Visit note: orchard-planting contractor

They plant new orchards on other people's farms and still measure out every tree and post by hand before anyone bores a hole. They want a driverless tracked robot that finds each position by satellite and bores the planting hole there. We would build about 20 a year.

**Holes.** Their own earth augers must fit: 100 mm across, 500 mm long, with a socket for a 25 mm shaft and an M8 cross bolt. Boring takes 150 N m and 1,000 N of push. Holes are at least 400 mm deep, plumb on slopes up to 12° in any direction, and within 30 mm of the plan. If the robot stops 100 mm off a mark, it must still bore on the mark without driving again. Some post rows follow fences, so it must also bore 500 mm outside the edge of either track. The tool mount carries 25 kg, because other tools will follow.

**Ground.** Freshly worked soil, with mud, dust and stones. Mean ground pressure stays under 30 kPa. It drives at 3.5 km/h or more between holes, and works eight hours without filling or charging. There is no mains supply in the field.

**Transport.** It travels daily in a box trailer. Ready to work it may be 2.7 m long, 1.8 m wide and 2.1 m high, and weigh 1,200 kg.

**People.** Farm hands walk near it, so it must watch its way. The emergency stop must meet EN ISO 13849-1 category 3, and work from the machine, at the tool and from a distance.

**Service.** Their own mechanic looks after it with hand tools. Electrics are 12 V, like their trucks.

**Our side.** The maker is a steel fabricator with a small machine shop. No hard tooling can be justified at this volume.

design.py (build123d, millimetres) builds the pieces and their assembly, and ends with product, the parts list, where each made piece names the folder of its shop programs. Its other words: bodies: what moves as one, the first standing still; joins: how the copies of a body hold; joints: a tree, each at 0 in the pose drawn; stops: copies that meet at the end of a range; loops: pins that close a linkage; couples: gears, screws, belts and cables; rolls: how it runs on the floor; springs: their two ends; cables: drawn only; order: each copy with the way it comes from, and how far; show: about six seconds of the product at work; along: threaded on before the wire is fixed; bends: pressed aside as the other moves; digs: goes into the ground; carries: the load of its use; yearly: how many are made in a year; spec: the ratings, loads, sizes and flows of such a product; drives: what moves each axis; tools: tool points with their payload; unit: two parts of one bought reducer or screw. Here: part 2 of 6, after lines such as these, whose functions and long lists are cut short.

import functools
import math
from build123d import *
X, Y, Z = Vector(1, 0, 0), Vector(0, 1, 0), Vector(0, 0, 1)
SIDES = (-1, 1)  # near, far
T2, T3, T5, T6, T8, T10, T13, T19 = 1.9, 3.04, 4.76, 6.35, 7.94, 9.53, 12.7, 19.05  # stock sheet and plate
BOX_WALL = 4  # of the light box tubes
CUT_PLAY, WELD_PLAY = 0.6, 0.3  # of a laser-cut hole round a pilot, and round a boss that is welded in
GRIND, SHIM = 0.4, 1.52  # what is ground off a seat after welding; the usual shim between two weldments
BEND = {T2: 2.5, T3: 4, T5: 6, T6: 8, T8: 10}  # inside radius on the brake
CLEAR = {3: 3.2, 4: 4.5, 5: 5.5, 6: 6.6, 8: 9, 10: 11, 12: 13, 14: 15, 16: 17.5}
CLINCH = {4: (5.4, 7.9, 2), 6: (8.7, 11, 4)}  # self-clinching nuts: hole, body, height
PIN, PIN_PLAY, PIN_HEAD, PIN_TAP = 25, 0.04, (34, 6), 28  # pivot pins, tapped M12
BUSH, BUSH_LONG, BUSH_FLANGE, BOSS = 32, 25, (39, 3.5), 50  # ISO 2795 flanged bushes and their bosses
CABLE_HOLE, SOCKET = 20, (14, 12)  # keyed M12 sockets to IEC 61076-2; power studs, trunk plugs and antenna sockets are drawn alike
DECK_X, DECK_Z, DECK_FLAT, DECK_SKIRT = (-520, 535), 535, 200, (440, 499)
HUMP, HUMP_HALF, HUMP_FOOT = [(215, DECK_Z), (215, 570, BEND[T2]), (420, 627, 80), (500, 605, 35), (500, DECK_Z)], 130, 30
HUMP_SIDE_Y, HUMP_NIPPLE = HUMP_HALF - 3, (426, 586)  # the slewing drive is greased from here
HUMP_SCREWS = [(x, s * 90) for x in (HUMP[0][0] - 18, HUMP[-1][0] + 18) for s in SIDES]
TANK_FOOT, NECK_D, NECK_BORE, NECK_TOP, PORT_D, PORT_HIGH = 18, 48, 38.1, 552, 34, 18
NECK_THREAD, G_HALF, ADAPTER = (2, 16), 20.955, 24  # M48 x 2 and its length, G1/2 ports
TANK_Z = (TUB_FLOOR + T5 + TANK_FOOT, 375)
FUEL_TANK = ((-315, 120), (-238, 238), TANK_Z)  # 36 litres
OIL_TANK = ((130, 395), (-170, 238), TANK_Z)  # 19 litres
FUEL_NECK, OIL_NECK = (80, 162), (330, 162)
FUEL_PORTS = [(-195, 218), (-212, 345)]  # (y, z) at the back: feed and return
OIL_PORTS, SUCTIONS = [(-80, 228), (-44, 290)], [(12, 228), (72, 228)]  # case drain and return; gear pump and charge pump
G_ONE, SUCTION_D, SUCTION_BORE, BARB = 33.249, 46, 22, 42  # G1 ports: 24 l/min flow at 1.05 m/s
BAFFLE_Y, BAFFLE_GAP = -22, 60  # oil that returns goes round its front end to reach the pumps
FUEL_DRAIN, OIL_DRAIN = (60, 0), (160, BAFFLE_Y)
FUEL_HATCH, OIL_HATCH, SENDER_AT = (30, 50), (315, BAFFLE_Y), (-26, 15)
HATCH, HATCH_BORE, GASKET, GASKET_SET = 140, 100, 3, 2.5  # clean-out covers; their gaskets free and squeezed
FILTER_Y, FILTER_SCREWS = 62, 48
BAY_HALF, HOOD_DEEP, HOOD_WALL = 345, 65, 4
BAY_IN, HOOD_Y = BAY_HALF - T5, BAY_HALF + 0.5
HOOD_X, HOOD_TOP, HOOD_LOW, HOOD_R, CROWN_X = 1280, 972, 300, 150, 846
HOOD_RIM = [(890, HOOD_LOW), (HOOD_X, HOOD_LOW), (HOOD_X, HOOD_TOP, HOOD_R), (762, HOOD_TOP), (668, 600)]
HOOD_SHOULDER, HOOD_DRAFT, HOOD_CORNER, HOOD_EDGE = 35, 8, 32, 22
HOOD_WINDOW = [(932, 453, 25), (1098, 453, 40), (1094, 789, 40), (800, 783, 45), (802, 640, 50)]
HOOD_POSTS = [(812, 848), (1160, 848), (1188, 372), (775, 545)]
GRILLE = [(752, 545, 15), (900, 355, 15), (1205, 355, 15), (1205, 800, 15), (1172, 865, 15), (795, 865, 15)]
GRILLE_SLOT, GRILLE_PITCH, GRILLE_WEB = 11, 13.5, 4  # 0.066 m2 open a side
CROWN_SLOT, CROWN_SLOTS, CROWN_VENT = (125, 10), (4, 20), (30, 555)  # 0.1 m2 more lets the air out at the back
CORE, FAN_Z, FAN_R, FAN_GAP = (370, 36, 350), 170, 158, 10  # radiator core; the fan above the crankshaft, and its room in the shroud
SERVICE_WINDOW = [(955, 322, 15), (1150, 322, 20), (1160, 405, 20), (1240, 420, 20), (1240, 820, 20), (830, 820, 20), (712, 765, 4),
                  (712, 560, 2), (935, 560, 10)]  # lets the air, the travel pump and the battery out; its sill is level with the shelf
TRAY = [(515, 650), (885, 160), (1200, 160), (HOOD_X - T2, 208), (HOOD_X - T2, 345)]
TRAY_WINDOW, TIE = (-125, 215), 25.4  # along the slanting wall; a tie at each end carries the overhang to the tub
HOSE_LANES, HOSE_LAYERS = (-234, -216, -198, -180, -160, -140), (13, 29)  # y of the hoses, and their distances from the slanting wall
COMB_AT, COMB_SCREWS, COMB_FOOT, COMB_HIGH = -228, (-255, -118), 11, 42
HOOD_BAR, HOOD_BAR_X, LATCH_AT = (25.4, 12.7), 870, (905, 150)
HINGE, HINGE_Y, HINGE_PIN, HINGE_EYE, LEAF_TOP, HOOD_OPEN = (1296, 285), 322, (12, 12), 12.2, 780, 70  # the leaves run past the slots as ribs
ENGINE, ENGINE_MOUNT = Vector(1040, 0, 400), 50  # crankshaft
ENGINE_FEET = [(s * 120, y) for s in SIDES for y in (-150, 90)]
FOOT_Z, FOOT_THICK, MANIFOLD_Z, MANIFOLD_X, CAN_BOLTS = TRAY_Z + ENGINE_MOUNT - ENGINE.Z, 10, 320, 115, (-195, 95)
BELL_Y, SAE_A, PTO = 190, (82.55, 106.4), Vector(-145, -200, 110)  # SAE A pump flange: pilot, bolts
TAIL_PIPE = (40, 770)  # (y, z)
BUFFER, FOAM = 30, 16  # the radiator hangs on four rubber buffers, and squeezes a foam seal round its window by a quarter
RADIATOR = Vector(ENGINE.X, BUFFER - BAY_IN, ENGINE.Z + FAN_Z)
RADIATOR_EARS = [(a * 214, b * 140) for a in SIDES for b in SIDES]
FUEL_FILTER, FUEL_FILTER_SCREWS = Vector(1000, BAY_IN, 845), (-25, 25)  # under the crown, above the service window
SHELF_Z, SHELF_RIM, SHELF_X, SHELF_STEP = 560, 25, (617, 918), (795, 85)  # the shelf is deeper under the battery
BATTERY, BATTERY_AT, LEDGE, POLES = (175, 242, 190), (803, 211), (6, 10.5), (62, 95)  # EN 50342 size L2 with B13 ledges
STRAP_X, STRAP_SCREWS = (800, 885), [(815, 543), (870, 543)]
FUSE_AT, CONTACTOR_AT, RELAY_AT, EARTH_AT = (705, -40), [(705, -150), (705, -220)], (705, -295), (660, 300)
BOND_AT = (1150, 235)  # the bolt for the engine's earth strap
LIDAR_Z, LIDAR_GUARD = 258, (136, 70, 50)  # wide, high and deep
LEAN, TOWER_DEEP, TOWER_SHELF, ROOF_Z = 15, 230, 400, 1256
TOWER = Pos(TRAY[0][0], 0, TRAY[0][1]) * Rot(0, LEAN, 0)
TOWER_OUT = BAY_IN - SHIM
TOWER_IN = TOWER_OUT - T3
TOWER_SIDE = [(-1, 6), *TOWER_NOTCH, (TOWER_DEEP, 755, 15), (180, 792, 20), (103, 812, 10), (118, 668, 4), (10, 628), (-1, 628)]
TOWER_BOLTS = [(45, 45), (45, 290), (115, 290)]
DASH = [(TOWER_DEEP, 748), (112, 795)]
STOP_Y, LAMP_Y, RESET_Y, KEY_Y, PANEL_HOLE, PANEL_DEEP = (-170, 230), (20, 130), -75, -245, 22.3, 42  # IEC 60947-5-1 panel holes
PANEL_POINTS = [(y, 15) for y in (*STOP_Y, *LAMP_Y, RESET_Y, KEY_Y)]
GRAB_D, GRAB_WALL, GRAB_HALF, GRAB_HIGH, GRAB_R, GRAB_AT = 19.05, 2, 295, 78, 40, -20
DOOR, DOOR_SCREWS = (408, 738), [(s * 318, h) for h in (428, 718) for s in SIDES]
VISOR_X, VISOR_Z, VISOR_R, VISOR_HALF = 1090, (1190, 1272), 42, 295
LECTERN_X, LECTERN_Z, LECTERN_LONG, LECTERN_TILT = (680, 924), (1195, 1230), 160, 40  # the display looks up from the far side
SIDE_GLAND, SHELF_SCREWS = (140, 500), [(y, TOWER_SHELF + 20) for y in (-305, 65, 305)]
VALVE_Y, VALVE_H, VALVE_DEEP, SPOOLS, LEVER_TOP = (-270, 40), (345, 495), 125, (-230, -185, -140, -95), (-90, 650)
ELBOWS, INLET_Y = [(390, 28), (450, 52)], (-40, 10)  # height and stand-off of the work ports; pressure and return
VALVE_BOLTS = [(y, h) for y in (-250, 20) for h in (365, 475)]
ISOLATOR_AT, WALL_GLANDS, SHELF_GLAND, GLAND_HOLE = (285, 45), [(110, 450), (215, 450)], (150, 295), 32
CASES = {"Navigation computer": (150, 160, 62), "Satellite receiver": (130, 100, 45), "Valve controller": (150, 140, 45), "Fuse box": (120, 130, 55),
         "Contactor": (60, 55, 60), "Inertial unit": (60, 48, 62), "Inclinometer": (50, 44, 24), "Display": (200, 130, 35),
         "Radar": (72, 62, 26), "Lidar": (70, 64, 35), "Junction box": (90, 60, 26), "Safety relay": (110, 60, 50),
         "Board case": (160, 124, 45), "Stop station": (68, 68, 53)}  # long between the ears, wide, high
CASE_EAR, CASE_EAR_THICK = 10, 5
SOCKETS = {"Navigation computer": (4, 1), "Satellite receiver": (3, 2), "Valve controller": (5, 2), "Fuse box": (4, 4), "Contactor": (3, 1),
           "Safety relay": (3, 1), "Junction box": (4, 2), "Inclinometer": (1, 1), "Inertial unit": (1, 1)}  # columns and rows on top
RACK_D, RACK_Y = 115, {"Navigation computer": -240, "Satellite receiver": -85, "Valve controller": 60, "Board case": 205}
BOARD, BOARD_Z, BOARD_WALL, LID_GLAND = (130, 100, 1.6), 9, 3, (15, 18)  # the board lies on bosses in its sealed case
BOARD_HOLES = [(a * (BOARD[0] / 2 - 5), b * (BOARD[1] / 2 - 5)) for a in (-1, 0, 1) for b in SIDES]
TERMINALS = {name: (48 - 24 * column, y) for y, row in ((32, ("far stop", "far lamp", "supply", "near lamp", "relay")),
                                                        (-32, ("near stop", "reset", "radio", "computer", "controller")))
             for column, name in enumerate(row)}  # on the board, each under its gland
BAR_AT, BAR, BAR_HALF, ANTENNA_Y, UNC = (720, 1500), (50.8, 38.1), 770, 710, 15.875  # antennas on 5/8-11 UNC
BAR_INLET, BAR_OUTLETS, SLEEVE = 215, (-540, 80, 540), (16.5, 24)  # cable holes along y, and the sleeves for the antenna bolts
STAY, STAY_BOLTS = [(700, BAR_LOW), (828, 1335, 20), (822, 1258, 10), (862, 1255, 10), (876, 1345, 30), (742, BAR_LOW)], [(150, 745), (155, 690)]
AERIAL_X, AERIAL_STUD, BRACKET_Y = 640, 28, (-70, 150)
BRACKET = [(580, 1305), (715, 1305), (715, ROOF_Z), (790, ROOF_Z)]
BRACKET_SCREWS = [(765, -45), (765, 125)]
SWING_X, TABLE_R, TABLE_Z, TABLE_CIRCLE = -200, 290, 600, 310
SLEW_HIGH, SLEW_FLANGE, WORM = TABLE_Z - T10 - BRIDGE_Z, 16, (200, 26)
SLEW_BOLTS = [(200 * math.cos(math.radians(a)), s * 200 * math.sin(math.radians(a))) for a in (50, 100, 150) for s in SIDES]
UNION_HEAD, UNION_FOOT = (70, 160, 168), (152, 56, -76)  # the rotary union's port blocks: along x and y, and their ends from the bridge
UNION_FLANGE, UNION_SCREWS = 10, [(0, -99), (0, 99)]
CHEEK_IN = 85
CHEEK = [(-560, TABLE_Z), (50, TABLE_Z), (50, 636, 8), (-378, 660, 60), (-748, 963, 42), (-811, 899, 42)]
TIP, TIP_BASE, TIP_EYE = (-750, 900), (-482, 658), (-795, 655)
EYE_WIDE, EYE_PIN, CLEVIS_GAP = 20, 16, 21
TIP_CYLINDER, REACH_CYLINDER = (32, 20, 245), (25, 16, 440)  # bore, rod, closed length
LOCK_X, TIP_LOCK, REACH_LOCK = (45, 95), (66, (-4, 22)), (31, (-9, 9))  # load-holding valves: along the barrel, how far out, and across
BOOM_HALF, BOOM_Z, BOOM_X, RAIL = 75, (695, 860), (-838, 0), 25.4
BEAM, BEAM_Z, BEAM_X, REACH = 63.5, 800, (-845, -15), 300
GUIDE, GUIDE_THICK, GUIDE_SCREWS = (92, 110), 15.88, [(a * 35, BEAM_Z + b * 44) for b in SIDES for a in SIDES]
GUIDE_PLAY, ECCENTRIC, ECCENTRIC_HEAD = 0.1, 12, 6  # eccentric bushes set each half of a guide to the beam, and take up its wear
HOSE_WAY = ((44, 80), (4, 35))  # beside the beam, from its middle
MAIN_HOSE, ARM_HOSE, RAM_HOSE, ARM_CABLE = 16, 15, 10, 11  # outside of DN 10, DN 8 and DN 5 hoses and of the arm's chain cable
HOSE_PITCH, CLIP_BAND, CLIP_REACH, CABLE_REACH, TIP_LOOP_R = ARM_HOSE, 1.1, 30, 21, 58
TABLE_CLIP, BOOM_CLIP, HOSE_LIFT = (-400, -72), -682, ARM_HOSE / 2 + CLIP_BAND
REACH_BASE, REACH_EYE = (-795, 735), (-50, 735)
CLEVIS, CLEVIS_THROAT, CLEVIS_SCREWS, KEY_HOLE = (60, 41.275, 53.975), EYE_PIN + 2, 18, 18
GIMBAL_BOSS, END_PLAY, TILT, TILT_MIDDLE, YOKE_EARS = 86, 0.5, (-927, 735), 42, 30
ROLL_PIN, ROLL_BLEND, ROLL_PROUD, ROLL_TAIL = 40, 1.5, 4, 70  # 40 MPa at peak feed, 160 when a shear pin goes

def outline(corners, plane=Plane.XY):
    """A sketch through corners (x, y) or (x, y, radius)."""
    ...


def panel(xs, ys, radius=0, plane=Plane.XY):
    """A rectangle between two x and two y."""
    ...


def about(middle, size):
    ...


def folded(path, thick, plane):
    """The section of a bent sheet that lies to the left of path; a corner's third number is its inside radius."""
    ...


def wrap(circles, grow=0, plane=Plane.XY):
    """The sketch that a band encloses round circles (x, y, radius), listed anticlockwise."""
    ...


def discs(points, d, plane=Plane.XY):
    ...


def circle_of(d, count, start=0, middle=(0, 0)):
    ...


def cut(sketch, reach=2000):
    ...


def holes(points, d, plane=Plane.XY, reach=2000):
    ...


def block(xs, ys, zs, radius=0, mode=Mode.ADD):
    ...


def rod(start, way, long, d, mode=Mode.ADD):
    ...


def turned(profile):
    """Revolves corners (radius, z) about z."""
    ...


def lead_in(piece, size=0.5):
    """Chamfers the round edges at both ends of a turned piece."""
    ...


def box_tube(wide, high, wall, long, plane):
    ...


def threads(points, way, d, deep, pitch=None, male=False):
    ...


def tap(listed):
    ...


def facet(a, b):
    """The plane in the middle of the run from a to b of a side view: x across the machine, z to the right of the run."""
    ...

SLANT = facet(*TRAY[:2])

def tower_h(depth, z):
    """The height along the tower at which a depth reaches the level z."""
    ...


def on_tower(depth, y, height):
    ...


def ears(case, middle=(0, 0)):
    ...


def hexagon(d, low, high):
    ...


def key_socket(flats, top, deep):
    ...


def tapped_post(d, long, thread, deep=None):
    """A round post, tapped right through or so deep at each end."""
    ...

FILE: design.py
def make_hump():
    path = [(HUMP[0][0] - HUMP_FOOT, DECK_Z), *HUMP, (HUMP[-1][0] + HUMP_FOOT, DECK_Z)]
    with BuildPart() as hump:
        extrude(folded(path, T2, Plane.XZ), HUMP_HALF, both=True)
        holes(HUMP_SCREWS, CLEAR[6])
    return hump.part


def make_hump_side():
    with BuildPart() as side:
        extrude(outline(HUMP, Plane.XZ), T2 / 2, both=True)
        holes([HUMP_NIPPLE], CLINCH[6][0], Plane.XZ)
    return side.part


def tank_pan(xs, ys, zs, ports, drain):
    """Floor, front and back."""
    path = [(xs[0], zs[1] - T2), (xs[0], zs[0]), (xs[1], zs[0]), (xs[1], zs[1] - T2)]
    extrude(folded(path, T2, Plane.XZ.offset(T2 - ys[1])), ys[1] - ys[0] - 2 * T2)
    extrude(panel((ys[0] + T2, ys[1] - T2), (0, zs[1] - T2), BEND[T2], Plane.YZ), 900, both=True, mode=Mode.INTERSECT)
    holes(ports, 18, Plane.YZ.offset(xs[1]), 5)
    holes([drain], 18)


def tank_top(xs, ys, zs):
    """Top and both sides."""
    extrude(folded([(ys[1], zs[0]), (ys[1], zs[1]), (ys[0], zs[1]), (ys[0], zs[0])], T2, Plane.YZ.offset(xs[0] - 3)), xs[1] - xs[0] + 6)


def make_fuel_tank_pan():
    with BuildPart() as pan:
        tank_pan(*FUEL_TANK, FUEL_PORTS, FUEL_DRAIN)
    return pan.part


def make_fuel_tank_top():
    with BuildPart() as top:
        tank_top(*FUEL_TANK)
        holes([FUEL_NECK], NECK_BORE)
        holes([FUEL_HATCH], HATCH_BORE)
    return top.part


def make_oil_tank_pan():
    with BuildPart() as pan:
        tank_pan(*OIL_TANK, OIL_PORTS, OIL_DRAIN)
        holes(SUCTIONS, 31, Plane.YZ.offset(OIL_TANK[0][1]), 5)
    return pan.part


def make_oil_tank_top():
    with BuildPart() as top:
        tank_top(*OIL_TANK)
        holes([OIL_NECK], NECK_BORE)
        holes([OIL_HATCH], HATCH_BORE)
    return top.part


def make_filler_neck():
    with BuildPart() as neck:
        rod((0, 0, 0), Z, NECK_TOP - TANK_Z[1], NECK_D)
        holes([(0, 0)], NECK_BORE)
        lead_in(neck, 1)
    return neck.part


def make_tank_port():
    return tapped_post(PORT_D, PORT_HIGH, G_HALF)


def make_suction_port():
    return tapped_post(SUCTION_D, PORT_HIGH, G_ONE)


def make_tank_baffle():
    (front, back), _, (low, top) = OIL_TANK
    with BuildPart() as baffle:
        extrude(outline([(front + BAFFLE_GAP, low + T2), (back - T2, low + T2, 8), (back - T2, top - 25), (front + BAFFLE_GAP, top - 25, 10)], Plane.XZ),
                T2 / 2, both=True)
    return baffle.part


HATCH_SCREWS = circle_of((HATCH + HATCH_BORE) / 2, 6)


def hatch_plate(thick, screw_hole, bore, middle=(0, 0)):
    with BuildPart() as plate:
        rod((0, 0, 0), Z, thick, HATCH)
        holes([middle], bore)
        holes(HATCH_SCREWS, screw_hole)
    return plate.part


def make_hatch_ring():
    return hatch_plate(T8, 6, HATCH_BORE)


def make_hatch_gasket():
    return hatch_plate(GASKET, CLEAR[6], HATCH_BORE)


def make_hatch_cover():
    return hatch_plate(T6, CLEAR[6], G_HALF, SENDER_AT)


def make_level_sender():
    with BuildPart() as sender:
        turned([(0, -175), (6, -175), (6, -12), (G_HALF / 2, -12), (G_HALF / 2, 0), (SOCKET[0] / 2, 0), (SOCKET[0] / 2, ADAPTER), (0, ADAPTER)])
        hexagon(20, 0, 10)
    return sender.part


def make_drain_plug():
    with BuildPart() as plug:
        turned([(0, -14), (G_HALF / 2, -14), (G_HALF / 2, 0), (13, 0), (13, 4), (0, 4)])
        key_socket(10, 4, 7.5)
    return plug.part


def make_suction_strainer():
    with BuildPart() as strainer:
        turned([(0, -110), (14.5, -110), (14.5, -16), (G_ONE / 2, -16), (G_ONE / 2, 0), (12.7, 0), (12.7, BARB), (0, BARB)])
        with BuildSketch():
            RegularPolygon(20.5, 6, major_radius=False)
        extrude(amount=10)
        holes([(0, 0)], SUCTION_BORE, reach=106)
        for plane in (Plane.XZ, Plane.YZ):  # the gauze over these windows is left out
            cut(panel((-7, 7), (-100, -28), 3, plane))
    return strainer.part


def make_hose_adapter():
    with BuildPart() as adapter:
        turned([(0, -14), (G_HALF / 2, -14), (G_HALF / 2, 0), (11, 0), (11, ADAPTER), (0, ADAPTER)])
        hexagon(20, 0, 10)
        holes([(0, 0)], 14)
    return adapter.part


def make_tank_foot():
    return tapped_post(24, TANK_FOOT, 8)


def make_filler_cap():
    with BuildPart() as cap:
        turned([(0, 0), (NECK_D / 2, 0), (NECK_D / 2, -12), (29, -12), (29, 8, 4), (0, 8)])
        holes(circle_of(64, 8), 10)
    return cap.part


def make_oil_filter():
    with BuildPart() as oil_filter:
        block((-24, 24), about(0, 2 * FILTER_SCREWS + 16), (0, 8), 6)
        block((-30, 45), (-36, 36), (8, 45), 8)
        turned([(0, 45), (38, 45), (38, 140, 10), (0, 140)])
        holes([(0, s * FILTER_SCREWS) for s in SIDES], CLEAR[6])
    return oil_filter.part


# Engine bay

def make_engine_tray():
    back = Plane.YZ.offset(HOOD_X)
    with BuildPart() as tray:
        extrude(folded(TRAY, T5, Plane.XZ), BAY_IN, both=True)
        cut(panel((-225, 225), TRAY_WINDOW, 30, SLANT), 8)  # hoses to the tub
        holes([(y, COMB_AT) for y in COMB_SCREWS], 4, SLANT, 8)
        holes([(ENGINE.X, 0)], 50)  # drains the bay, and reaches the sump plug
        holes([(ENGINE.X + x, y) for x, y in ENGINE_FEET], CLEAR[10])
        holes(ears("Lidar", (0, LIDAR_Z)), 4, back, 10)
        holes([(0, LIDAR_Z)], CABLE_HOLE, back, 10)
    return tray.part


def make_tray_tie():
    with BuildPart() as tie:
        box_tube(TIE, TIE, BOX_WALL, 2 * BAY_IN, Plane.YZ.offset(-BAY_IN))
        holes([(0, 0)], 5, Plane.XY.offset(-TIE / 2), 6)  # vent
    return tie.part


def bay_side():
    top = HOOD_TOP - T2
    corners = [TRAY[0], *[(*c, BEND[T5] + T5) for c in TRAY[1:4]], (HOOD_X - T2, top, HOOD_R - T2), (on_tower(0, 0, tower_h(0, top)).X, top, 5)]
    extrude(outline(corners, Plane.XZ), T5 / 2, both=True)
    holes(TOWER_BOLTS, CLEAR[8], Plane(TOWER * Plane.XZ.location))


def make_near_bay_side():
    with BuildPart() as side:
        bay_side()
        cut(panel(about(RADIATOR.X, CORE[0]), about(RADIATOR.Z, CORE[2]), 10, Plane.XZ))
        holes([(RADIATOR.X + x, RADIATOR.Z + z) for x, z in RADIATOR_EARS], CLEAR[8], Plane.XZ)
        holes([BOND_AT], 8, Plane.XZ)
    return side.part


def make_far_bay_side():
    with BuildPart() as side:
        bay_side()
        cut(outline(SERVICE_WINDOW, Plane.XZ))
        holes(STRAP_SCREWS, CLINCH[6][0], Plane.XZ)
        holes([(FUEL_FILTER.X + x, FUEL_FILTER.Z) for x in FUEL_FILTER_SCREWS], CLEAR[8], Plane.XZ)
    return side.part


def make_hood_bar():
    with BuildPart() as bar:
        Box(HOOD_BAR[0], 2 * BAY_IN, HOOD_BAR[1])
    return bar.part


def make_lidar_guard():
    wide, high, deep = LIDAR_GUARD
    top = CASES["Lidar"][1] / 2
    with BuildPart() as guard:
        extrude(folded([(wide / 2, top), (wide / 2, top - high), (-wide / 2, top - high), (-wide / 2, top)], T5, Plane.YZ), deep)
    return guard.part


def make_hinge_lug():
    wall = HOOD_X - T2 - HINGE[0]
    with BuildPart() as lug:
        extrude(outline([(wall, -50), (14, -14, 10), (14, 14, 13), (-8, 14, 6), (wall, 4)], Plane.XZ), T13 / 2, both=True)
        holes([(0, 0)], 10, Plane.XZ)
    return lug.part


def make_hinge_leaf():
    back, low, top = HOOD_X - HINGE[0], HOOD_LOW - HINGE[1], LEAF_TOP - HINGE[1]
    heel = [tuple(Vector(back - T2 + x, z).rotate(Axis.Z, HOOD_OPEN))[:2] for x, z in ((0, -25), (0, -45), (14, -45))]  # stands on the tray when open
    with BuildPart() as leaf:
        extrude(outline([(back, top), (back, low), (-14, -14, 13), *heel, (10, 30, 20), (back + 14, top, 8)], Plane.XZ), T10 / 2, both=True)
        holes([(0, 0)], HINGE_EYE, Plane.XZ)
    return leaf.part


LATCH_DEEP = T2 + HOOD_BAR[1]


def make_latch_housing():
    with BuildPart() as housing:
        turned([(5.05, -LATCH_DEEP), (11, -LATCH_DEEP), (11, 0), (15, 0), (14, 4), (5.05, 4)])
    return housing.part


def make_latch_handle():
    with BuildPart() as handle:
        turned([(0, -LATCH_DEEP), (5, -LATCH_DEEP), (5, 4), (10, 4), (8, 22), (0, 22)])
        block((-7, 7), (-35, 35), (18, 30), 6)
        holes([(0, 0)], 6, Plane.XY.offset(-LATCH_DEEP), 10)
    return handle.part


def make_latch_cam():
    with BuildPart() as cam:
        extrude(wrap([(0, 0, 9.5), (-35, 0, 9.5)]), -4)
        holes([(0, 0)], CLEAR[6])  # its square drive is left out
    return cam.part


def make_hose_comb():
    (left, right), hoses = COMB_SCREWS, [(ARM_HOSE, 1), *[(RAM_HOSE, 1)] * 3, *[(MAIN_HOSE, 0)] * 2]
    with BuildPart() as comb:
        extrude(outline([(left - 8, 0), (right + 8, 0), (right + 8, COMB_FOOT, 2), (right - 7, COMB_FOOT, 2), (right - 7, COMB_HIGH, 8),
                         (left + 7, COMB_HIGH, 8), (left + 7, COMB_FOOT, 2), (left - 8, COMB_FOOT, 2)], Plane.XZ), T13 / 2, both=True)
        for y, (d, layer) in zip(HOSE_LANES, hoses):
            cut(wrap([(y, -d, d / 2), (y, HOSE_LAYERS[layer], d / 2)], 0, Plane.XZ))
        holes([(y, 0) for y in COMB_SCREWS], CLEAR[4])
    return comb.part


def make_hood_post():
    return tapped_post(18, HOOD_Y - BAY_HALF + HOOD_DEEP - HOOD_WALL - T2, 6, 16)


def hood_form(s, skirt=0):
    """The solid shape of a hood side, facing s along y; its walls run on past the rim by skirt."""
    with BuildPart() as form:
        extrude(outline(HOOD_RIM, Plane.XZ.offset(s * skirt)), HOOD_DEEP + skirt, dir=Y * s)
        for angle, shoulder in ((HOOD_SHOULDER, True), (HOOD_DRAFT, False)):
            walls = [f for f in form.faces() if abs(f.normal_at().Y) < 0.01 and (f.normal_at().dot(X + Z) > 0) == shoulder]
            draft(walls, Plane((0, 0, 0), z_dir=Y * s), angle)
        corners = [e for e in form.edges() if e.bounding_box().size.Y > 1 and (e.center().X < 1000 or e.center().Z < 500)]
        fillet(corners, HOOD_CORNER)
        fillet(form.faces().sort_by(Axis((0, 0, 0), Y * s))[-1].edges(), HOOD_EDGE)
    return form.part


def hood_side(s):
    with BuildPart() as side:
        add(hood_form(s))
        offset(amount=-HOOD_WALL, openings=side.faces().sort_by(Axis((0, 0, 0), Y * s))[0])
        cut(outline(HOOD_WINDOW, Plane.XZ))
        holes(HOOD_POSTS, CLEAR[6], Plane.XZ)
    return side.part


def make_near_hood_side():
    return hood_side(-1)


def make_far_hood_side():
    with BuildPart() as side:
        add(hood_side(-1))
        mirror(about=Plane.XZ, mode=Mode.REPLACE)
    return side.part


def make_hood_crown():
    with BuildPart() as crown:
        extrude(folded([(HOOD_X, HOOD_LOW), (HOOD_X, HOOD_TOP, HOOD_R - T2), (CROWN_X, HOOD_TOP)], T2, Plane.XZ), BAY_HALF - 0.5, both=True)
        holes([LATCH_AT], PANEL_HOLE)
        holes([TAIL_PIPE], 52, Plane.YZ)
        with BuildSketch(Plane.YZ.offset(HOOD_X)):
            with Locations(CROWN_VENT):
                with GridLocations(CROWN_SLOT[0] + 10, CROWN_SLOT[1] + 6, *CROWN_SLOTS):
                    SlotOverall(*CROWN_SLOT)
        extrude(amount=-T2, mode=Mode.SUBTRACT)
    return crown.part


def make_grille():
    (x0, z0, _), (x1, _, _), (_, top, _), _, (x2, z2, _) = HOOD_WINDOW
    with BuildPart() as grille:
        extrude(outline(GRILLE, Plane.XZ), T2 / 2, both=True)
        with BuildSketch(Plane.XZ):
            for row in range(round((top - z0) / GRILLE_PITCH)):
                z = z0 + GRILLE_SLOT / 2 + row * GRILLE_PITCH
                left = max(x2, x0 + (x2 - x0) * (z - z0) / (z2 - z0))
                with Locations(((left + x1) / 2, z)):
                    with GridLocations((x1 - left) / 3, 0, 3, 1):
                        RectangleRounded((x1 - left) / 3 - GRILLE_WEB, GRILLE_SLOT, 2)
        extrude(amount=T2, both=True, mode=Mode.SUBTRACT)
        holes(HOOD_POSTS, CLEAR[6], Plane.XZ)
    return grille.part


SHELF_UNITS = {"Fuse box": [FUSE_AT], "Contactor": CONTACTOR_AT, "Safety relay": [RELAY_AT]}


def make_battery_shelf():
    front, back = SHELF_X
    with BuildPart() as shelf:
        extrude(folded([(back, SHELF_RIM), (back, 0), (front, 0), (front, SHELF_RIM)], T5, Plane.XZ), BAY_IN, both=True)
        cut(panel((SHELF_STEP[0], HOOD_X), (-2 * BAY_HALF, SHELF_STEP[1]), 15))
        holes([EARTH_AT], CLINCH[6][0])
        holes([p for case, middles in SHELF_UNITS.items() for middle in middles for p in ears(case, middle)], 4)
    return shelf.part


def make_battery():
    (wide, long, high), (ledge, foot) = BATTERY, LEDGE
    with BuildPart() as battery:
        block(about(0, wide - 2 * ledge), about(0, long - 2 * ledge), (0, high), 4)
        for zs in ((0, foot), (high - 30, high)):  # hold-down ledges and lid
            block(about(0, wide), about(0, long), zs, 4)
        for s in SIDES:  # the poles stand in recesses
            block(about(POLES[0], 56), about(s * POLES[1], 56), (high - 20, high), mode=Mode.SUBTRACT)
            rod((POLES[0], s * POLES[1], 0), Z, high, 18)
    return battery.part


def make_battery_hook():
    ledge, foot = LEDGE
    with BuildPart() as hook:
        extrude(outline([(END_PLAY, 0), (18, 0), (18, foot + 11, 5), (1 - ledge, foot + 11), (1 - ledge, foot + END_PLAY), (END_PLAY, foot + END_PLAY)],
                        Plane.XZ), T10 / 2, both=True)
    return hook.part


def make_battery_strap():
    top, end = SHELF_Z + LEDGE[1], BATTERY_AT[1] + BATTERY[1] / 2 - LEDGE[0]
    with BuildPart() as strap:  # presses on the outer ledge
        extrude(folded([(end, top), (BAY_HALF, top), (BAY_HALF, STRAP_SCREWS[0][1] - 12)], T3, Plane.YZ.offset(STRAP_X[0])), STRAP_X[1] - STRAP_X[0])
        cut([wrap([(x, end, CLEAR[6] / 2) for end in about(z, 4)], 0, Plane.XZ).face() for x, z in STRAP_SCREWS])
    return strap.part


FUEL_FILTER_TAPS = threads([(x, 0, 0) for x in FUEL_FILTER_SCREWS], -Y, 8, 15)


def make_fuel_filter():
    with BuildPart() as fuel_filter:
        block((-38, 38), (-75, 0), (-14, 14), 5)
        for d, deep in ((72, 90), (60, 130), (14, 145)):  # element, water bowl and drain
            rod((0, -42, 0), -Z, deep, d)
        block((-4, 4), (-70, -30), (14, 28), 3)  # cock
        tap(FUEL_FILTER_TAPS)
    return fuel_filter.part


MOUNT_TAPS = threads([(0, 0, 0)], Z, 10, 14) + threads([(0, 0, ENGINE_MOUNT)], -Z, 10, 14)
PUMP_BOLTS = [Vector(s * SAE_A[1] / 2, BELL_Y, 0) for s in SIDES]
PTO_BOLTS = [PTO + Z * (s * 50) for s in SIDES]
ENGINE_TAPS = (threads(PUMP_BOLTS, -Y, 10, 20) + threads(PTO_BOLTS, -Y, 8, 18)
               + threads([(s * MANIFOLD_X, y, MANIFOLD_Z) for s in SIDES for y in CAN_BOLTS], -Z, 8, 18))


def make_engine_mount():
    with BuildPart() as mount:
        rod((0, 0, 0), Z, ENGINE_MOUNT, 50)
        tap(MOUNT_TAPS)
    return mount.part


def make_engine():
    with BuildPart() as engine:
        crankcase = [(-70, -165, 15), (70, -165, 15), (95, -60), (95, 70, 30), (72, 130), (72, 315), (-72, 315), (-72, 130), (-95, 70, 30), (-95, -60)]
        extrude(outline(crankcase, Plane.XZ.offset(-130)), 340)
        extrude(panel((-55, 55), (290, 375), 22, Plane.XZ.offset(-110)), 300)  # rocker cover
        rod((0, -130, 370), Z, 16, 40)  # oil filler
        rod((0, -200, 300), Z, 88, 36)  # thermostat
        rod((80, -120, -18), X, 18, 36)  # coolant inlet
        extrude(wrap([(0, 0, 85), (0, 170, 70), (PTO.X, PTO.Z, 64)], 0, Plane.XZ.offset(-PTO.Y)), 28)  # gear case
        rod((0, 130, 0), Y, BELL_Y - 130, 290)  # flywheel housing with the pump coupling
        rod((0, -228, 0), -Y, 18, 110)  # crank pulley
        rod((0, -228, FAN_Z), -Y, 46, 80)  # water pump and fan
        for k in range(6):
            extrude(panel((30, FAN_R - 1), (-30, 30), 14, Plane(Pos(0, -262, FAN_Z) * Rot(90, 0, 60 * k) * Rot(20, 0, 0))), 1.5, both=True)
        rod((135, -225, 170), Y, 125, 110)  # alternator
        block((60, 135), (-200, -170), (155, 185))
        rod((125, -20, 60), Y, 155, 78)  # starter
        block((-120, -70), (-70, 50), (150, 235), 8)  # injection pump
        block((-150, -120), (0, 48), (175, 225), 6)  # speed actuator
        rod((160, 30, 95), Y, 70, 40)  # starter solenoid
        rod((-90, 0, 20), -X, 75, 68)  # oil filter
        for s in SIDES:  # inlet and exhaust manifolds
            block(about(s * (MANIFOLD_X - 12), 72), (-210, 110), (MANIFOLD_Z - 50, MANIFOLD_Z), 8)
        for x, y in ENGINE_FEET:
            block(about(0.85 * x, 86), about(y, 56), (FOOT_Z, FOOT_Z + FOOT_THICK), 8)
            block(about(0.6 * x, 20), about(y, 40), (FOOT_Z, -70))
        holes(ENGINE_FEET, CLEAR[10], Plane.XY.offset(FOOT_Z), FOOT_THICK)
        rod((0, BELL_Y, 0), -Y, 8, SAE_A[0] + 0.05, Mode.SUBTRACT)
        rod(PTO, -Y, 6, 32.05, Mode.SUBTRACT)
        tap(ENGINE_TAPS)
    return engine.part


def make_travel_pump():
    with BuildPart() as pump:
        extrude(wrap([(-SAE_A[1] / 2, 0, 13), (0, 0, 48), (SAE_A[1] / 2, 0, 13), (0, 0.1, 48)], 0, Plane.XZ), -14)
        rod((0, 0, 0), -Y, 6, SAE_A[0])
        rod((0, 0, 0), Y, 205, 76)  # charge pump at the end
        for y in (50, 115):  # one swash plate unit for each track, with its control coils
            extrude(panel((-44, 44), (-58, 58), 12, Plane.XZ.offset(-y)), -60)
            rod((-55, y + 30, 70), X, 110, 36)
        holes([(s * SAE_A[1] / 2, 0) for s in SIDES], CLEAR[10], Plane.XZ, 14)
    return pump.part


def make_gear_pump():
    with BuildPart() as pump:
        extrude(panel((-34, 34), (-60, 60), 20, Plane.XZ), -12)
        extrude(panel((-36, 36), (-38, 38), 16, Plane.XZ), -95)
        rod((0, 0, 0), -Y, 5, 32)
        holes([(0, p.Z - PTO.Z) for p in PTO_BOLTS], CLEAR[8], Plane.XZ)
    return pump.part


def engine_can(d):
    """A drum on a foot that spans a manifold."""
    block((-18, 18), (CAN_BOLTS[0] - 14, CAN_BOLTS[1] + 14), (0, 6), 6)
    block((-16, 16), (-130, 30), (6, 30), 6)
    revolve(outline([(0, -170), (d / 2, -170, 12), (d / 2, 70, 12), (0, 70)], Plane.XY.offset(78)), Axis((0, 0, 78), Y))
    holes([(0, y) for y in CAN_BOLTS], CLEAR[8])


def make_air_cleaner():
    with BuildPart() as cleaner:
        engine_can(112)
        rod((0, -170, 95), -Y, 8, 45)
    return cleaner.part


def make_silencer():
    pipe = (0, TAIL_PIPE[0], TAIL_PIPE[1] - ENGINE.Z - MANIFOLD_Z)
    with BuildPart() as silencer:
        engine_can(116)
        rod(pipe, X, 145, 32)
        rod(Vector(pipe) + X * 60, X, 90, 28, Mode.SUBTRACT)
    return silencer.part


BUFFER_TAPS = threads([(0, 0, 0)], Z, 8, 8) + threads([(0, 0, BUFFER)], -Z, 8, 8)
HEADER, SHROUD = 35, 30  # height of the radiator's tanks, and depth of its shroud


def make_radiator():
    wide, thick, high = CORE
    with BuildPart() as radiator:
        block(about(0, wide + 20), about(0, thick), about(0, high + 2 * HEADER), 4)
        block(about(0, wide), (0, thick / 2 + SHROUD), about(0, high))
        block(about(0, wide - 4), (thick / 2, thick / 2 + SHROUD - 2), about(0, high - 4), mode=Mode.SUBTRACT)  # it draws through both cores
        rod((0, thick / 2, 0), Y, SHROUD, 2 * (FAN_R + FAN_GAP), Mode.SUBTRACT)
        block((-92, -86), about(-thick / 2, 8), about(0, high - 10), mode=Mode.SUBTRACT)  # between the oil and the water core
        rod((60, 0, high / 2), Z, HEADER + 20, 34)
        for x, z in RADIATOR_EARS:
            block(about(0.97 * x, 42), (0, T5), about(z, 40))
        holes(RADIATOR_EARS, CLEAR[8], Plane.XZ)
    return radiator.part


def make_radiator_mount():
    with BuildPart() as mount:
        rod((0, 0, 0), Z, BUFFER, BUFFER)
        tap(BUFFER_TAPS)
    return mount.part


def make_radiator_seal():
    wide, _, high = CORE
    with BuildPart() as seal:
        extrude(panel(about(0, wide + 24), about(0, high + 24), 10, Plane.XZ), -FOAM)
        cut(panel(about(0, wide), about(0, high), 10, Plane.XZ))
    return seal.part


# Tower

DASH_FACE = facet(*DASH)
RACK_SCREWS = [p for case, y in RACK_Y.items() for p in ears(case, (RACK_D, y))]


def make_tower():
    with BuildPart() as tower:
        extrude(folded([(TOWER_DEEP, TOWER_OUT), (0, TOWER_OUT), (0, -TOWER_OUT), (TOWER_DEEP, -TOWER_OUT)], T3, Plane.XY), 900)
        extrude(outline(TOWER_SIDE, Plane.XZ), BAY_HALF, both=True, mode=Mode.INTERSECT)
        holes(TOWER_BOLTS + STAY_BOLTS, CLEAR[8], Plane.XZ)
        for depth in (178, 196):  # vents
            cut(panel(about(depth, 10), (500, 600), 4, Plane.XZ))
        holes(VALVE_BOLTS, CLEAR[8], Plane.YZ, 5)
        holes(WALL_GLANDS, GLAND_HOLE, Plane.YZ, 5)
        holes([SIDE_GLAND], GLAND_HOLE, Plane.XZ.offset(-TOWER_OUT), 5)
        holes(SHELF_SCREWS, CLEAR[6], Plane.YZ, 5)
        holes([ISOLATOR_AT], PANEL_HOLE, Plane.YZ, 5)
    return tower.part


def bolt_pad(points, thick=T10, hole=8):
    """A pad that takes M8 bolts inside the tower's thin wall, or the shim outside it, which is chosen to fill the gap."""
    with BuildPart() as pad:
        extrude(wrap([(*p, 14) for p in points[::-1]], 0, Plane.XZ), thick / 2, both=True)
        holes(points, hole, Plane.XZ)
    return pad.part


def make_tower_shim():
    return bolt_pad(TOWER_BOLTS, SHIM, CLEAR[8])


def make_stay_shim():
    return bolt_pad(STAY_BOLTS, SHIM, CLEAR[8])


def make_tower_pad():
    return bolt_pad(TOWER_BOLTS)


def make_stay_pad():
    return bolt_pad(STAY_BOLTS)


def make_tower_roof():
    step = (126, tower_h(126, ROOF_Z))
    with BuildPart() as roof:
        extrude(folded([(TOWER_DEEP, 700), *DASH, step, (T3, tower_h(T3, ROOF_Z))], T3, Plane.XZ), TOWER_IN, both=True)
        chamfer(roof.edges().filter_by(Axis.Y, reverse=True).group_by(Axis.X)[0], 5)
        holes(PANEL_POINTS, PANEL_HOLE, DASH_FACE, 5)
        holes([(s * GRAB_HALF, GRAB_AT) for s in SIDES], 8, DASH_FACE, 5)  # vent the grab rail
        holes(DOOR_SCREWS[2:], CLINCH[6][0], Plane.YZ.offset(TOWER_DEEP), 5)
        holes(BRACKET_SCREWS, CLINCH[6][0], Plane(TOWER.inverse() * Pos(0, 0, ROOF_Z)), 5)
        for k in range(5):  # vents
            cut(panel((-315, -265 + 14 * k), about(18 * k - 32, 12), 4, facet(DASH[1], step)), 5)
    return roof.part


def make_tower_shelf():
    with BuildPart() as shelf:
        extrude(folded([(T3, 30), (T3, 0), (TOWER_DEEP, 0), (TOWER_DEEP, 45)], T3, Plane.XZ), TOWER_IN - BEND[T3] - 1, both=True)
        holes(RACK_SCREWS, CLINCH[4][0])
        holes([(y, h - TOWER_SHELF) for y, h in SHELF_SCREWS], CLINCH[6][0], Plane.YZ, 10)
        holes([SHELF_GLAND], GLAND_HOLE)
        holes([(TOWER_DEEP - 22, s * 160) for s in SIDES], 8)  # drains
        holes([(y, h - TOWER_SHELF) for y, h in DOOR_SCREWS[:2]], CLINCH[6][0], Plane.YZ.offset(TOWER_DEEP), 5)
    return shelf.part


def make_tower_door():
    with BuildPart() as door:
        extrude(panel(about(0, 2 * TOWER_OUT - 1), DOOR, 6, Plane.YZ), T2)
        holes(DOOR_SCREWS, CLEAR[6], Plane.YZ)
    return door.part


LECTERN = Plane(Pos(sum(LECTERN_X) / 2, TOWER_OUT, LECTERN_Z[0]) * Rot(LECTERN_TILT - 90, 0, 0) * Pos(0, LECTERN_LONG / 2, T3))


def make_display_bracket():
    knee, top = LECTERN_Z
    end = Vector(0, TOWER_OUT, knee) + LECTERN.y_dir * LECTERN_LONG
    with BuildPart() as bracket:
        extrude(folded([(TOWER_OUT, top), (TOWER_OUT, knee), (end.Y, end.Z)], T3, Plane.YZ.offset(LECTERN_X[0])), LECTERN_X[1] - LECTERN_X[0])
        holes(ears("Display"), CLINCH[4][0], LECTERN, 5)
        holes([(0, 0)], CABLE_HOLE, LECTERN, 5)
    return bracket.part


def door_x(z):
    return on_tower(TOWER_DEEP + T2, 0, tower_h(TOWER_DEEP + T2, z)).X


def make_visor():
    low, top = VISOR_Z
    with BuildPart() as visor:
        extrude(folded([(VISOR_X, low), (VISOR_X, top, VISOR_R), (door_x(top), top)], T2, Plane.XZ), VISOR_HALF, both=True)
    return visor.part


def make_visor_end():
    low, top = VISOR_Z[0], VISOR_Z[1] - T2
    with BuildPart() as end:
        extrude(outline([(door_x(low), low), (VISOR_X - T2, low), (VISOR_X - T2, top, VISOR_R), (door_x(top), top)], Plane.XZ), T2 / 2, both=True)
        holes([(VISOR_X - 42, low + 28)], 14, Plane.XZ)
    return end.part


def make_grab_rail():
    with BuildPart() as rail:
        with BuildLine(Plane.XZ):
            FilletPolyline((-GRAB_HALF, 0), (-GRAB_HALF, GRAB_HIGH), (GRAB_HALF, GRAB_HIGH), (GRAB_HALF, 0), radius=GRAB_R)
        with BuildSketch():
            with Locations((-GRAB_HALF, 0)):
                Circle(GRAB_D / 2)
                Circle(GRAB_D / 2 - GRAB_WALL, mode=Mode.SUBTRACT)
        sweep()
    return rail.part


def make_antenna_bar():
    with BuildPart() as bar:
        box_tube(*BAR, BOX_WALL, 2 * BAR_HALF, Plane.XZ.offset(-BAR_HALF))
        holes([(0, s * ANTENNA_Y) for s in SIDES], SLEEVE[1])
        holes([(0, BAR_INLET)], CABLE_HOLE, Plane.XY.offset(-BAR[1] / 2), 6)
        holes([p[::-1] for p in ears("Inertial unit")], 4, Plane.XY.offset(BAR[1] / 2), 6)
        holes([(0, y) for y in BAR_OUTLETS], CABLE_HOLE, Plane.XY.offset(BAR[1] / 2), 6)
    return bar.part


def make_bar_sleeve():
    with BuildPart() as sleeve:
        Cylinder(SLEEVE[1] / 2 - 0.05, BAR[1])
        Hole(SLEEVE[0] / 2)
        lead_in(sleeve)
    return sleeve.part


def make_bar_stay():
    with BuildPart() as stay:
        extrude(outline(STAY, Plane.XZ), T6 / 2, both=True)
        holes(STAY_BOLTS, CLEAR[8], Plane(TOWER * Plane.XZ.location))
    return stay.part


def make_aerial_bracket():
    with BuildPart() as bracket:
        extrude(folded(BRACKET, T5, Plane.XZ.offset(-BRACKET_Y[1])), BRACKET_Y[1] - BRACKET_Y[0])
        fillet(bracket.edges().filter_by(Axis.Z).group_by(Axis.X)[0], 20)
        holes([(AERIAL_X, 0)], CLEAR[16])
        holes(BRACKET_SCREWS, CLEAR[6])
    return bracket.part


def make_radio_aerial():
    with BuildPart() as aerial:
        turned([(0, -AERIAL_STUD), (8, -AERIAL_STUD), (8, 0), (42, 0), (56, 35, 30), (74, 110, 30), (74, 138, 12), (52, 160, 20), (44, 522, 18), (0, 522)])
    return aerial.part


TNC = Vector(0, -105, 24)  # the antenna's socket looks along the bar
ANTENNA_TAPS = threads([(0, 0, 0)], Z, UNC, 24, 25.4 / 11)


def make_satellite_antenna():
    with BuildPart() as antenna:
        turned([(0, 0), (30, 0), (34, 8), (82, 10, 6), (96, 40, 10), (76, 88, 24), (0, 92)])
        rod(TNC, Y, 40, 12)
        tap(ANTENNA_TAPS)
    return antenna.part


VALVE_TAPS = threads([(0, *p) for p in VALVE_BOLTS], -X, 8, 16)


def make_valve_bank():
    with BuildPart() as bank:
        block((12 - VALVE_DEEP, 0), VALVE_Y, VALVE_H, 8)
        for y in SPOOLS:  # auger, reach, tip, swing
            block((-VALVE_DEEP, -8), about(y, 41), (VALVE_H[0], VALVE_H[1] + 28), 5)
            rod((LEVER_TOP[0], y, VALVE_H[1]), Z, LEVER_TOP[1] - VALVE_H[1], 9)  # hand override
            for height, out in ELBOWS:  # G3/8 elbows
                rod((-VALVE_DEEP, y, height), -X, out + 11, 22)
                rod((-VALVE_DEEP - out, y, height), -Z, 30, 18)
        for y in INLET_Y:
            rod((0, y, ELBOWS[1][0]), -X, VALVE_DEEP + 42, 27)
            rod((-VALVE_DEEP - ELBOWS[0][1], y, ELBOWS[1][0]), -Z, 90, 22)
        tap(VALVE_TAPS)
    return bank.part


def make_valve_coil():
    with BuildPart() as coil:
        block((-55, 55), (-20, 20), (-55, 0), 8)
    return coil.part


def make_valve_knob():
    with BuildPart() as knob:
        turned([(0, 0), (7, 0), (12, 50, 8), (0, 50)])
    return knob.part


def socket_points(name):
    (long, wide, _), (columns, rows) = CASES[name], SOCKETS[name]
    return [((a + 0.5) * long / columns - long / 2, (b + 0.5) * wide / rows - wide / 2) for b in range(rows) for a in range(columns)]


def case_ears(name):
    block(about(0, CASES[name][0] + 2 * CASE_EAR + 14), (-12, 12), (0, CASE_EAR_THICK), 5)
    holes(ears(name), CLEAR[4])

@functools.cache
def make_case(name):
    """A sealed electronic unit with two fixing ears, and its sockets on top or one underneath."""
    long, wide, high = CASES[name]
    with BuildPart() as case:
        block(about(0, long), about(0, wide), (0, high), wide / 2 - 2 if name in ("Radar", "Lidar", "Contactor") else 6)
        fillet(case.edges().group_by(Axis.Z)[-1], 3)
        case_ears(name)
        if name in ("Navigation computer", "Valve controller"):  # cooling fins
            with Locations((0, 0, high)):
                with GridLocations(0, 12, 1, wide // 12 - 2):
                    Box(long, 7, 18, mode=Mode.SUBTRACT)
        if name in SOCKETS:
            extrude(discs(socket_points(name), SOCKET[0]), high + SOCKET[1])
        else:
            rod((0, 0, 0), -Z, SOCKET[1], SOCKET[0])
    return case.part


LID_SCREWS = [(a * (BOARD[0] / 2 + 8), b * (BOARD[1] / 2 + 5)) for a in SIDES for b in SIDES]
BOARD_CASE_TAPS = (threads([(*p, BOARD_Z) for p in BOARD_HOLES], -Z, 3, 7.5)
                   + threads([(*p, CASES["Board case"][2]) for p in LID_SCREWS], -Z, 4, 12))


def make_board_case():
    long, wide, high = CASES["Board case"]
    with BuildPart() as case:
        block(about(0, long), about(0, wide), (0, high), 6)
        case_ears("Board case")
        block(about(0, long - 2 * BOARD_WALL), about(0, wide - 2 * BOARD_WALL), (BOARD_WALL, high), 3, Mode.SUBTRACT)
        extrude(discs(BOARD_HOLES, 7), BOARD_Z)
        extrude(discs(LID_SCREWS, 12), high)
        tap(BOARD_CASE_TAPS)
    return case.part


def make_board_lid():
    long, wide, _ = CASES["Board case"]
    with BuildPart() as lid:
        block(about(0, long), about(0, wide), (0, BOARD_WALL), 6)
        extrude(discs(TERMINALS.values(), LID_GLAND[0]), LID_GLAND[1])
        holes(TERMINALS.values(), 6.5)
        holes(LID_SCREWS, CLEAR[4])
    return lid.part


STATION_GLAND = Vector(0, -46, 25)


def make_stop_station():
    long, wide, high = CASES["Stop station"]
    with BuildPart() as station:
        block(about(0, long), about(0, wide), (0, high), 6)
        case_ears("Stop station")
        turned([(0, high), *[(r, high + z, *rounding) for r, z, *rounding in MUSHROOM]])
        rod(STATION_GLAND, Y, 20, SOCKET[0])
    return station.part


MUSHROOM = [(15, 0), (15, 11), (9, 11), (9, 20), (20, 20), (20, 39, 9), (0, 39)]
PANEL_THREAD = threads([(0, 0, 0)], -Z, 22, 14, 1.5, male=True)


def panel_unit(head):
    """A 22 mm panel device under the given head."""
    with BuildPart() as unit:
        turned([(0, -PANEL_DEEP), (10, -PANEL_DEEP), (10, -14), (11, -14), (11, 0), *head])
    return unit.part


def make_stop_button():
    return panel_unit(MUSHROOM)


def make_key_switch():
    with BuildPart() as switch:
        add(panel_unit([(15, 0), (15, 12, 2), (0, 12)]))
        extrude(panel((-11, 11), (10, 36), 6, Plane.XZ), 1.5, both=True)
    return switch.part


def make_reset_button():
    return panel_unit([(15, 0), (15, 11), (11, 11), (11, 16, 2), (0, 16)])


def make_signal_lamp():
    return panel_unit([(24, 0), (24, 62, 18), (0, 62)])


def make_isolator():
    return panel_unit([(30, 0), (30, 14, 4), (18, 16), (18, 50, 8), (0, 50)])


def make_stop_board():
    with BuildPart() as board:
        block(about(0, BOARD[0]), about(0, BOARD[1]), (0, BOARD[2]))
        holes(BOARD_HOLES, CLEAR[3])
    return board.part


# Turntable and boom

TABLE_BOLTS = circle_of(TABLE_CIRCLE, 8)
SLEW_TAPS = threads([(*p, SLEW_HIGH) for p in TABLE_BOLTS], -Z, 12, 26)


def make_slew_housing():
    with BuildPart() as housing:
        turned([(115, 0), (215, 0), (215, SLEW_FLANGE), (182, SLEW_FLANGE), (180, 68, 6), (115, 68)])
        rod((WORM[0], -72, WORM[1]), Y, 172, 80)  # worm
        extrude(panel(about(WORM[0], 84), about(WORM[1], 84), 22, Plane.XZ.offset(72)), 125)  # orbital motor
        rod((WORM[0], 100, WORM[1]), Y, 25, 50)  # angle sensor
        rod((0, 0, 12), Z, 80, 330.2, Mode.SUBTRACT)
        holes(SLEW_BOLTS, CLEAR[12])
    return housing.part


def make_slew_ring():
    with BuildPart() as ring:
        turned([(130, 12), (165, 12), (165, SLEW_HIGH), (130, SLEW_HIGH)])
        tap(SLEW_TAPS)
    return ring.part


def make_union_shaft():
    long, wide, low = UNION_FOOT
    with BuildPart() as shaft:
        block(about(0, long), about(0, wide), (low, low + 40), 4)
        rod((0, 0, low), Z, 120 - low, 50)
        rod((0, 0, 110), Z, 10, 60)  # the thrust collar keeps the housing on
        extrude(wrap([(*UNION_SCREWS[0], 12), (0, -1, 40), (*UNION_SCREWS[1], 12), (0, 1, 40)]), UNION_FLANGE)
        holes(UNION_SCREWS, CLEAR[10])
    return shaft.part


def make_union_housing():
    long, wide, top = UNION_HEAD
    with BuildPart() as housing:
        turned([(25.05, UNION_FLANGE), (50, UNION_FLANGE), (50, 125), (0, 125), (0, 121), (30.5, 121), (30.5, 109.9), (25.05, 109.9)])
        block(about(0, long), about(0, wide), (125, top), 6)
        chamfer(housing.edges().group_by(Axis.Z)[-1], 1)
    return housing.part


def make_turntable():
    tongue = CHEEK[0][0] - SWING_X
    with BuildPart() as table:
        extrude(wrap([(0, 0, TABLE_R), (tongue, CHEEK_IN + 5, 22), (tongue, -CHEEK_IN - 5, 22)]), T10)
        cut(panel(*[about(0, size + CUT_PLAY) for size in UNION_HEAD[:2]], 6))  # turns the rotary union without loading it
        holes(TABLE_BOLTS, CLEAR[12])
        holes([(TABLE_CLIP[0] - SWING_X, TABLE_CLIP[1])], 4)
    return table.part


def make_table_lug():
    with BuildPart() as lug:  # the arm is lashed by it for transport
        extrude(outline([(-20, 0), (-15, -28, 12), (15, -28, 12), (20, 0)], Plane.XZ), T6 / 2, both=True)
        holes([(0, -14)], 12, Plane.XZ)
    return lug.part


def make_cheek():
    with BuildPart() as cheek:
        extrude(outline(CHEEK, Plane.XZ), T10 / 2, both=True)
        holes([TIP], PIN, Plane.XZ)
        holes([TIP_BASE], 30, Plane.XZ)  # lets the cylinder's pin in
    return cheek.part


def make_cylinder_lug():
    low = TABLE_Z - TIP_BASE[1]
    with BuildPart() as lug:
        extrude(outline([(-45, low), (45, low), (17, 17, 15), (-17, 17, 15), (-17, -28, 8)], Plane.XZ), T10 / 2, both=True)
        holes([(0, 0)], EYE_PIN, Plane.XZ)
    return lug.part


def cylinder_eye(x, way, pin=EYE_PIN, wide=EYE_WIDE):
    extrude(discs([(x, 0)], 2 * pin, Plane.XZ), wide / 2, both=True)
    block(sorted((x, x + way * 25)), about(0, wide), about(0, 1.5 * pin))
    holes([(x, 0)], pin + 0.1, Plane.XZ)


def cylinder_barrel(bore, rod_d, closed, out, across):
    front = closed - 32
    with BuildPart() as barrel:
        rod((20, 0, 0), X, front - 20, bore + 10)
        chamfer(barrel.edges().filter_by(GeomType.CIRCLE), 2)
        block(LOCK_X, (0, out), across, 3)
        rod((LOCK_X[1], bore / 2 + 8, 0), X, front - LOCK_X[1] - 40, 8)  # pipe to the rod side
        cylinder_eye(0, 1)
        rod((31, 0, 0), X, front - 70, bore, Mode.SUBTRACT)
        rod((31, 0, 0), X, front, rod_d + 0.1, Mode.SUBTRACT)
    return barrel.part


def cylinder_rod(bore, rod_d, closed):
    with BuildPart() as piston:
        rod((31 - closed, 0, 0), X, 20, bore - 0.1)
        rod((31 - closed, 0, 0), X, closed - 51, rod_d - 0.02)
        cylinder_eye(0, -1)
    return piston.part


def make_tip_barrel():
    return cylinder_barrel(*TIP_CYLINDER, *TIP_LOCK)


def make_tip_rod():
    return cylinder_rod(*TIP_CYLINDER)


def make_reach_barrel():
    return cylinder_barrel(*REACH_CYLINDER, *REACH_LOCK)


def make_reach_rod():
    return cylinder_rod(*REACH_CYLINDER)


RAILS = [(s * (BOOM_HALF - RAIL / 2), z) for z in (BOOM_Z[0] + RAIL / 2, BOOM_Z[1] - RAIL / 2) for s in SIDES]


def boom_rib(thick):
    """A plate across the boom, notched for the four rails."""
    extrude(panel((-BOOM_HALF - 4, BOOM_HALF + 4), BOOM_Z, 0, Plane.YZ), thick)
    for y, z in RAILS:
        cut(panel(about(y + math.copysign(5, y), RAIL + 10), about(z, RAIL), 0, Plane.YZ))


def guide_post():
    boom_rib(T13)
    cut(panel(about(0, BEAM + 4), about(BEAM_Z, BEAM + 4), 8, Plane.YZ))
    holes(GUIDE_SCREWS, 8, Plane.YZ)


def make_front_post():
    with BuildPart() as post:
        guide_post()
        for s in SIDES:
            cut(panel([s * y for y in HOSE_WAY[0]], HOSE_WAY[1], 0, Plane.YZ.shift_origin((0, 0, BEAM_Z))))
    return post.part


def make_middle_post():
    with BuildPart() as post:
        guide_post()
        cut(panel((-34, 34), about(REACH_BASE[1] - 1, 40), 19, Plane.YZ))  # the reach cylinder passes
    return post.part


def make_boom_hoop():
    with BuildPart() as hoop:
        boom_rib(T6)
        cut(panel((-40, 40), (BOOM_Z[0] + 12, BOOM_Z[1] - 14), 14, Plane.YZ))
    return hoop.part


def make_boom_rail():
    with BuildPart() as rail:
        box_tube(RAIL, RAIL, BOX_WALL, BOOM_X[1] - BOOM_X[0], Plane.YZ)
        holes([(BOOM_CLIP - BOOM_X[0], 0)], 4, Plane.XY.offset(RAIL / 2), 6)
    return rail.part


def make_boom_ear():
    low = BOOM_Z[1] - TIP[1]
    with BuildPart() as ear:
        extrude(outline([(-62, low), (95, low), (22, 36, 30), (-34, 36, 30)], Plane.XZ), T10 / 2, both=True)
        holes([(0, 0)], BOSS + WELD_PLAY, Plane.XZ)
    return ear.part


def make_boom_lever():
    post, (x, top), low = BOOM_X[0] + T13, REACH_BASE, TIP_EYE[1]
    with BuildPart() as lever:
        extrude(outline([(post, top + 16), (post, BOOM_Z[0]), (x - 16, low - 18, 15), (x + 18, low - 18, 16),
                         (x + 18, top + 16, 14)], Plane.XZ), T10 / 2, both=True)
        holes([REACH_BASE, TIP_EYE], EYE_PIN, Plane.XZ)
    return lever.part


TWIN_HOSE, ONE_CABLE = [(y, 0, ARM_HOSE / 2) for y in about(0, HOSE_PITCH)], [(y, 0, ARM_CABLE / 2) for y in about(0, 0.2)]


def p_clip(held, reach):
    middle = Plane.YZ.shift_origin((0, reach, held[0][2] + CLIP_BAND))
    with BuildPart() as clip:
        extrude(wrap(held, CLIP_BAND, middle), 6, both=True)
        block((-6, 6), (-7, reach + held[0][0]), (0, 2 * CLIP_BAND))
        cut(wrap(held, 0, middle))
        holes([(0, 0)], CLEAR[4])
    return clip.part


def make_hose_clip():
    return p_clip(TWIN_HOSE, CLIP_REACH)


def make_cable_clip():
    return p_clip(ONE_CABLE, CABLE_REACH)


GRIP_WALL = 2.5


def split_grommet(held):
    """Grips the moving end of a reach loop in the beam's head."""
    with BuildPart() as grommet:
        extrude(wrap(held, GRIP_WALL, Plane.YZ), T10)
        for x in (-2, T10):
            extrude(wrap(held, GRIP_WALL + 1, Plane.YZ.offset(x)), 2)
        cut(wrap(held, 0, Plane.YZ))
    return grommet.part


def make_hose_grommet():
    return split_grommet(TWIN_HOSE)


def make_cable_grommet():
    return split_grommet(ONE_CABLE)


def make_beam_guide():
    """The upper or the lower half of a guide."""
    with BuildPart() as guide:
        extrude(panel(about(0, GUIDE[0]), (2, GUIDE[1] / 2), 3, Plane.YZ), GUIDE_THICK)
        cut(panel(about(0, BEAM + 0.3), about(0, BEAM + GUIDE_PLAY), 6, Plane.YZ))
        cut(panel((-22, 22), about(GUIDE[1] / 2, 18), 3, Plane.YZ))  # the reach cylinder passes
        holes([(y, z - BEAM_Z) for y, z in GUIDE_SCREWS[2:]], ECCENTRIC, Plane.YZ)
    return guide.part


def make_guide_eccentric():
    with BuildPart() as bush:
        hexagon(10, 0, ECCENTRIC_HEAD)
        rod((0, 0, 0), -Z, GUIDE_THICK, ECCENTRIC - PIN_PLAY)
        holes([(0, 0)], 8.1)  # drawn without its throw of 0.8
    return bush.part


def make_beam():
    screws = [(REACH_EYE[0] - BEAM_X[0] + s * CLEVIS_SCREWS, 0) for s in SIDES]
    with BuildPart() as beam:
        box_tube(BEAM, BEAM, T5, BEAM_X[1] - BEAM_X[0], Plane.YZ)
        holes(screws, CLEAR[10])
        holes(screws, KEY_HOLE, Plane.XY.offset(BEAM / 2), 8)  # the heads pass, and bear on the lower wall
        holes([(ROLL_TAIL - 30, 0)], KEY_HOLE, Plane.XZ)  # plug welds on the roll pin's tail, dressed flush
    return beam.part
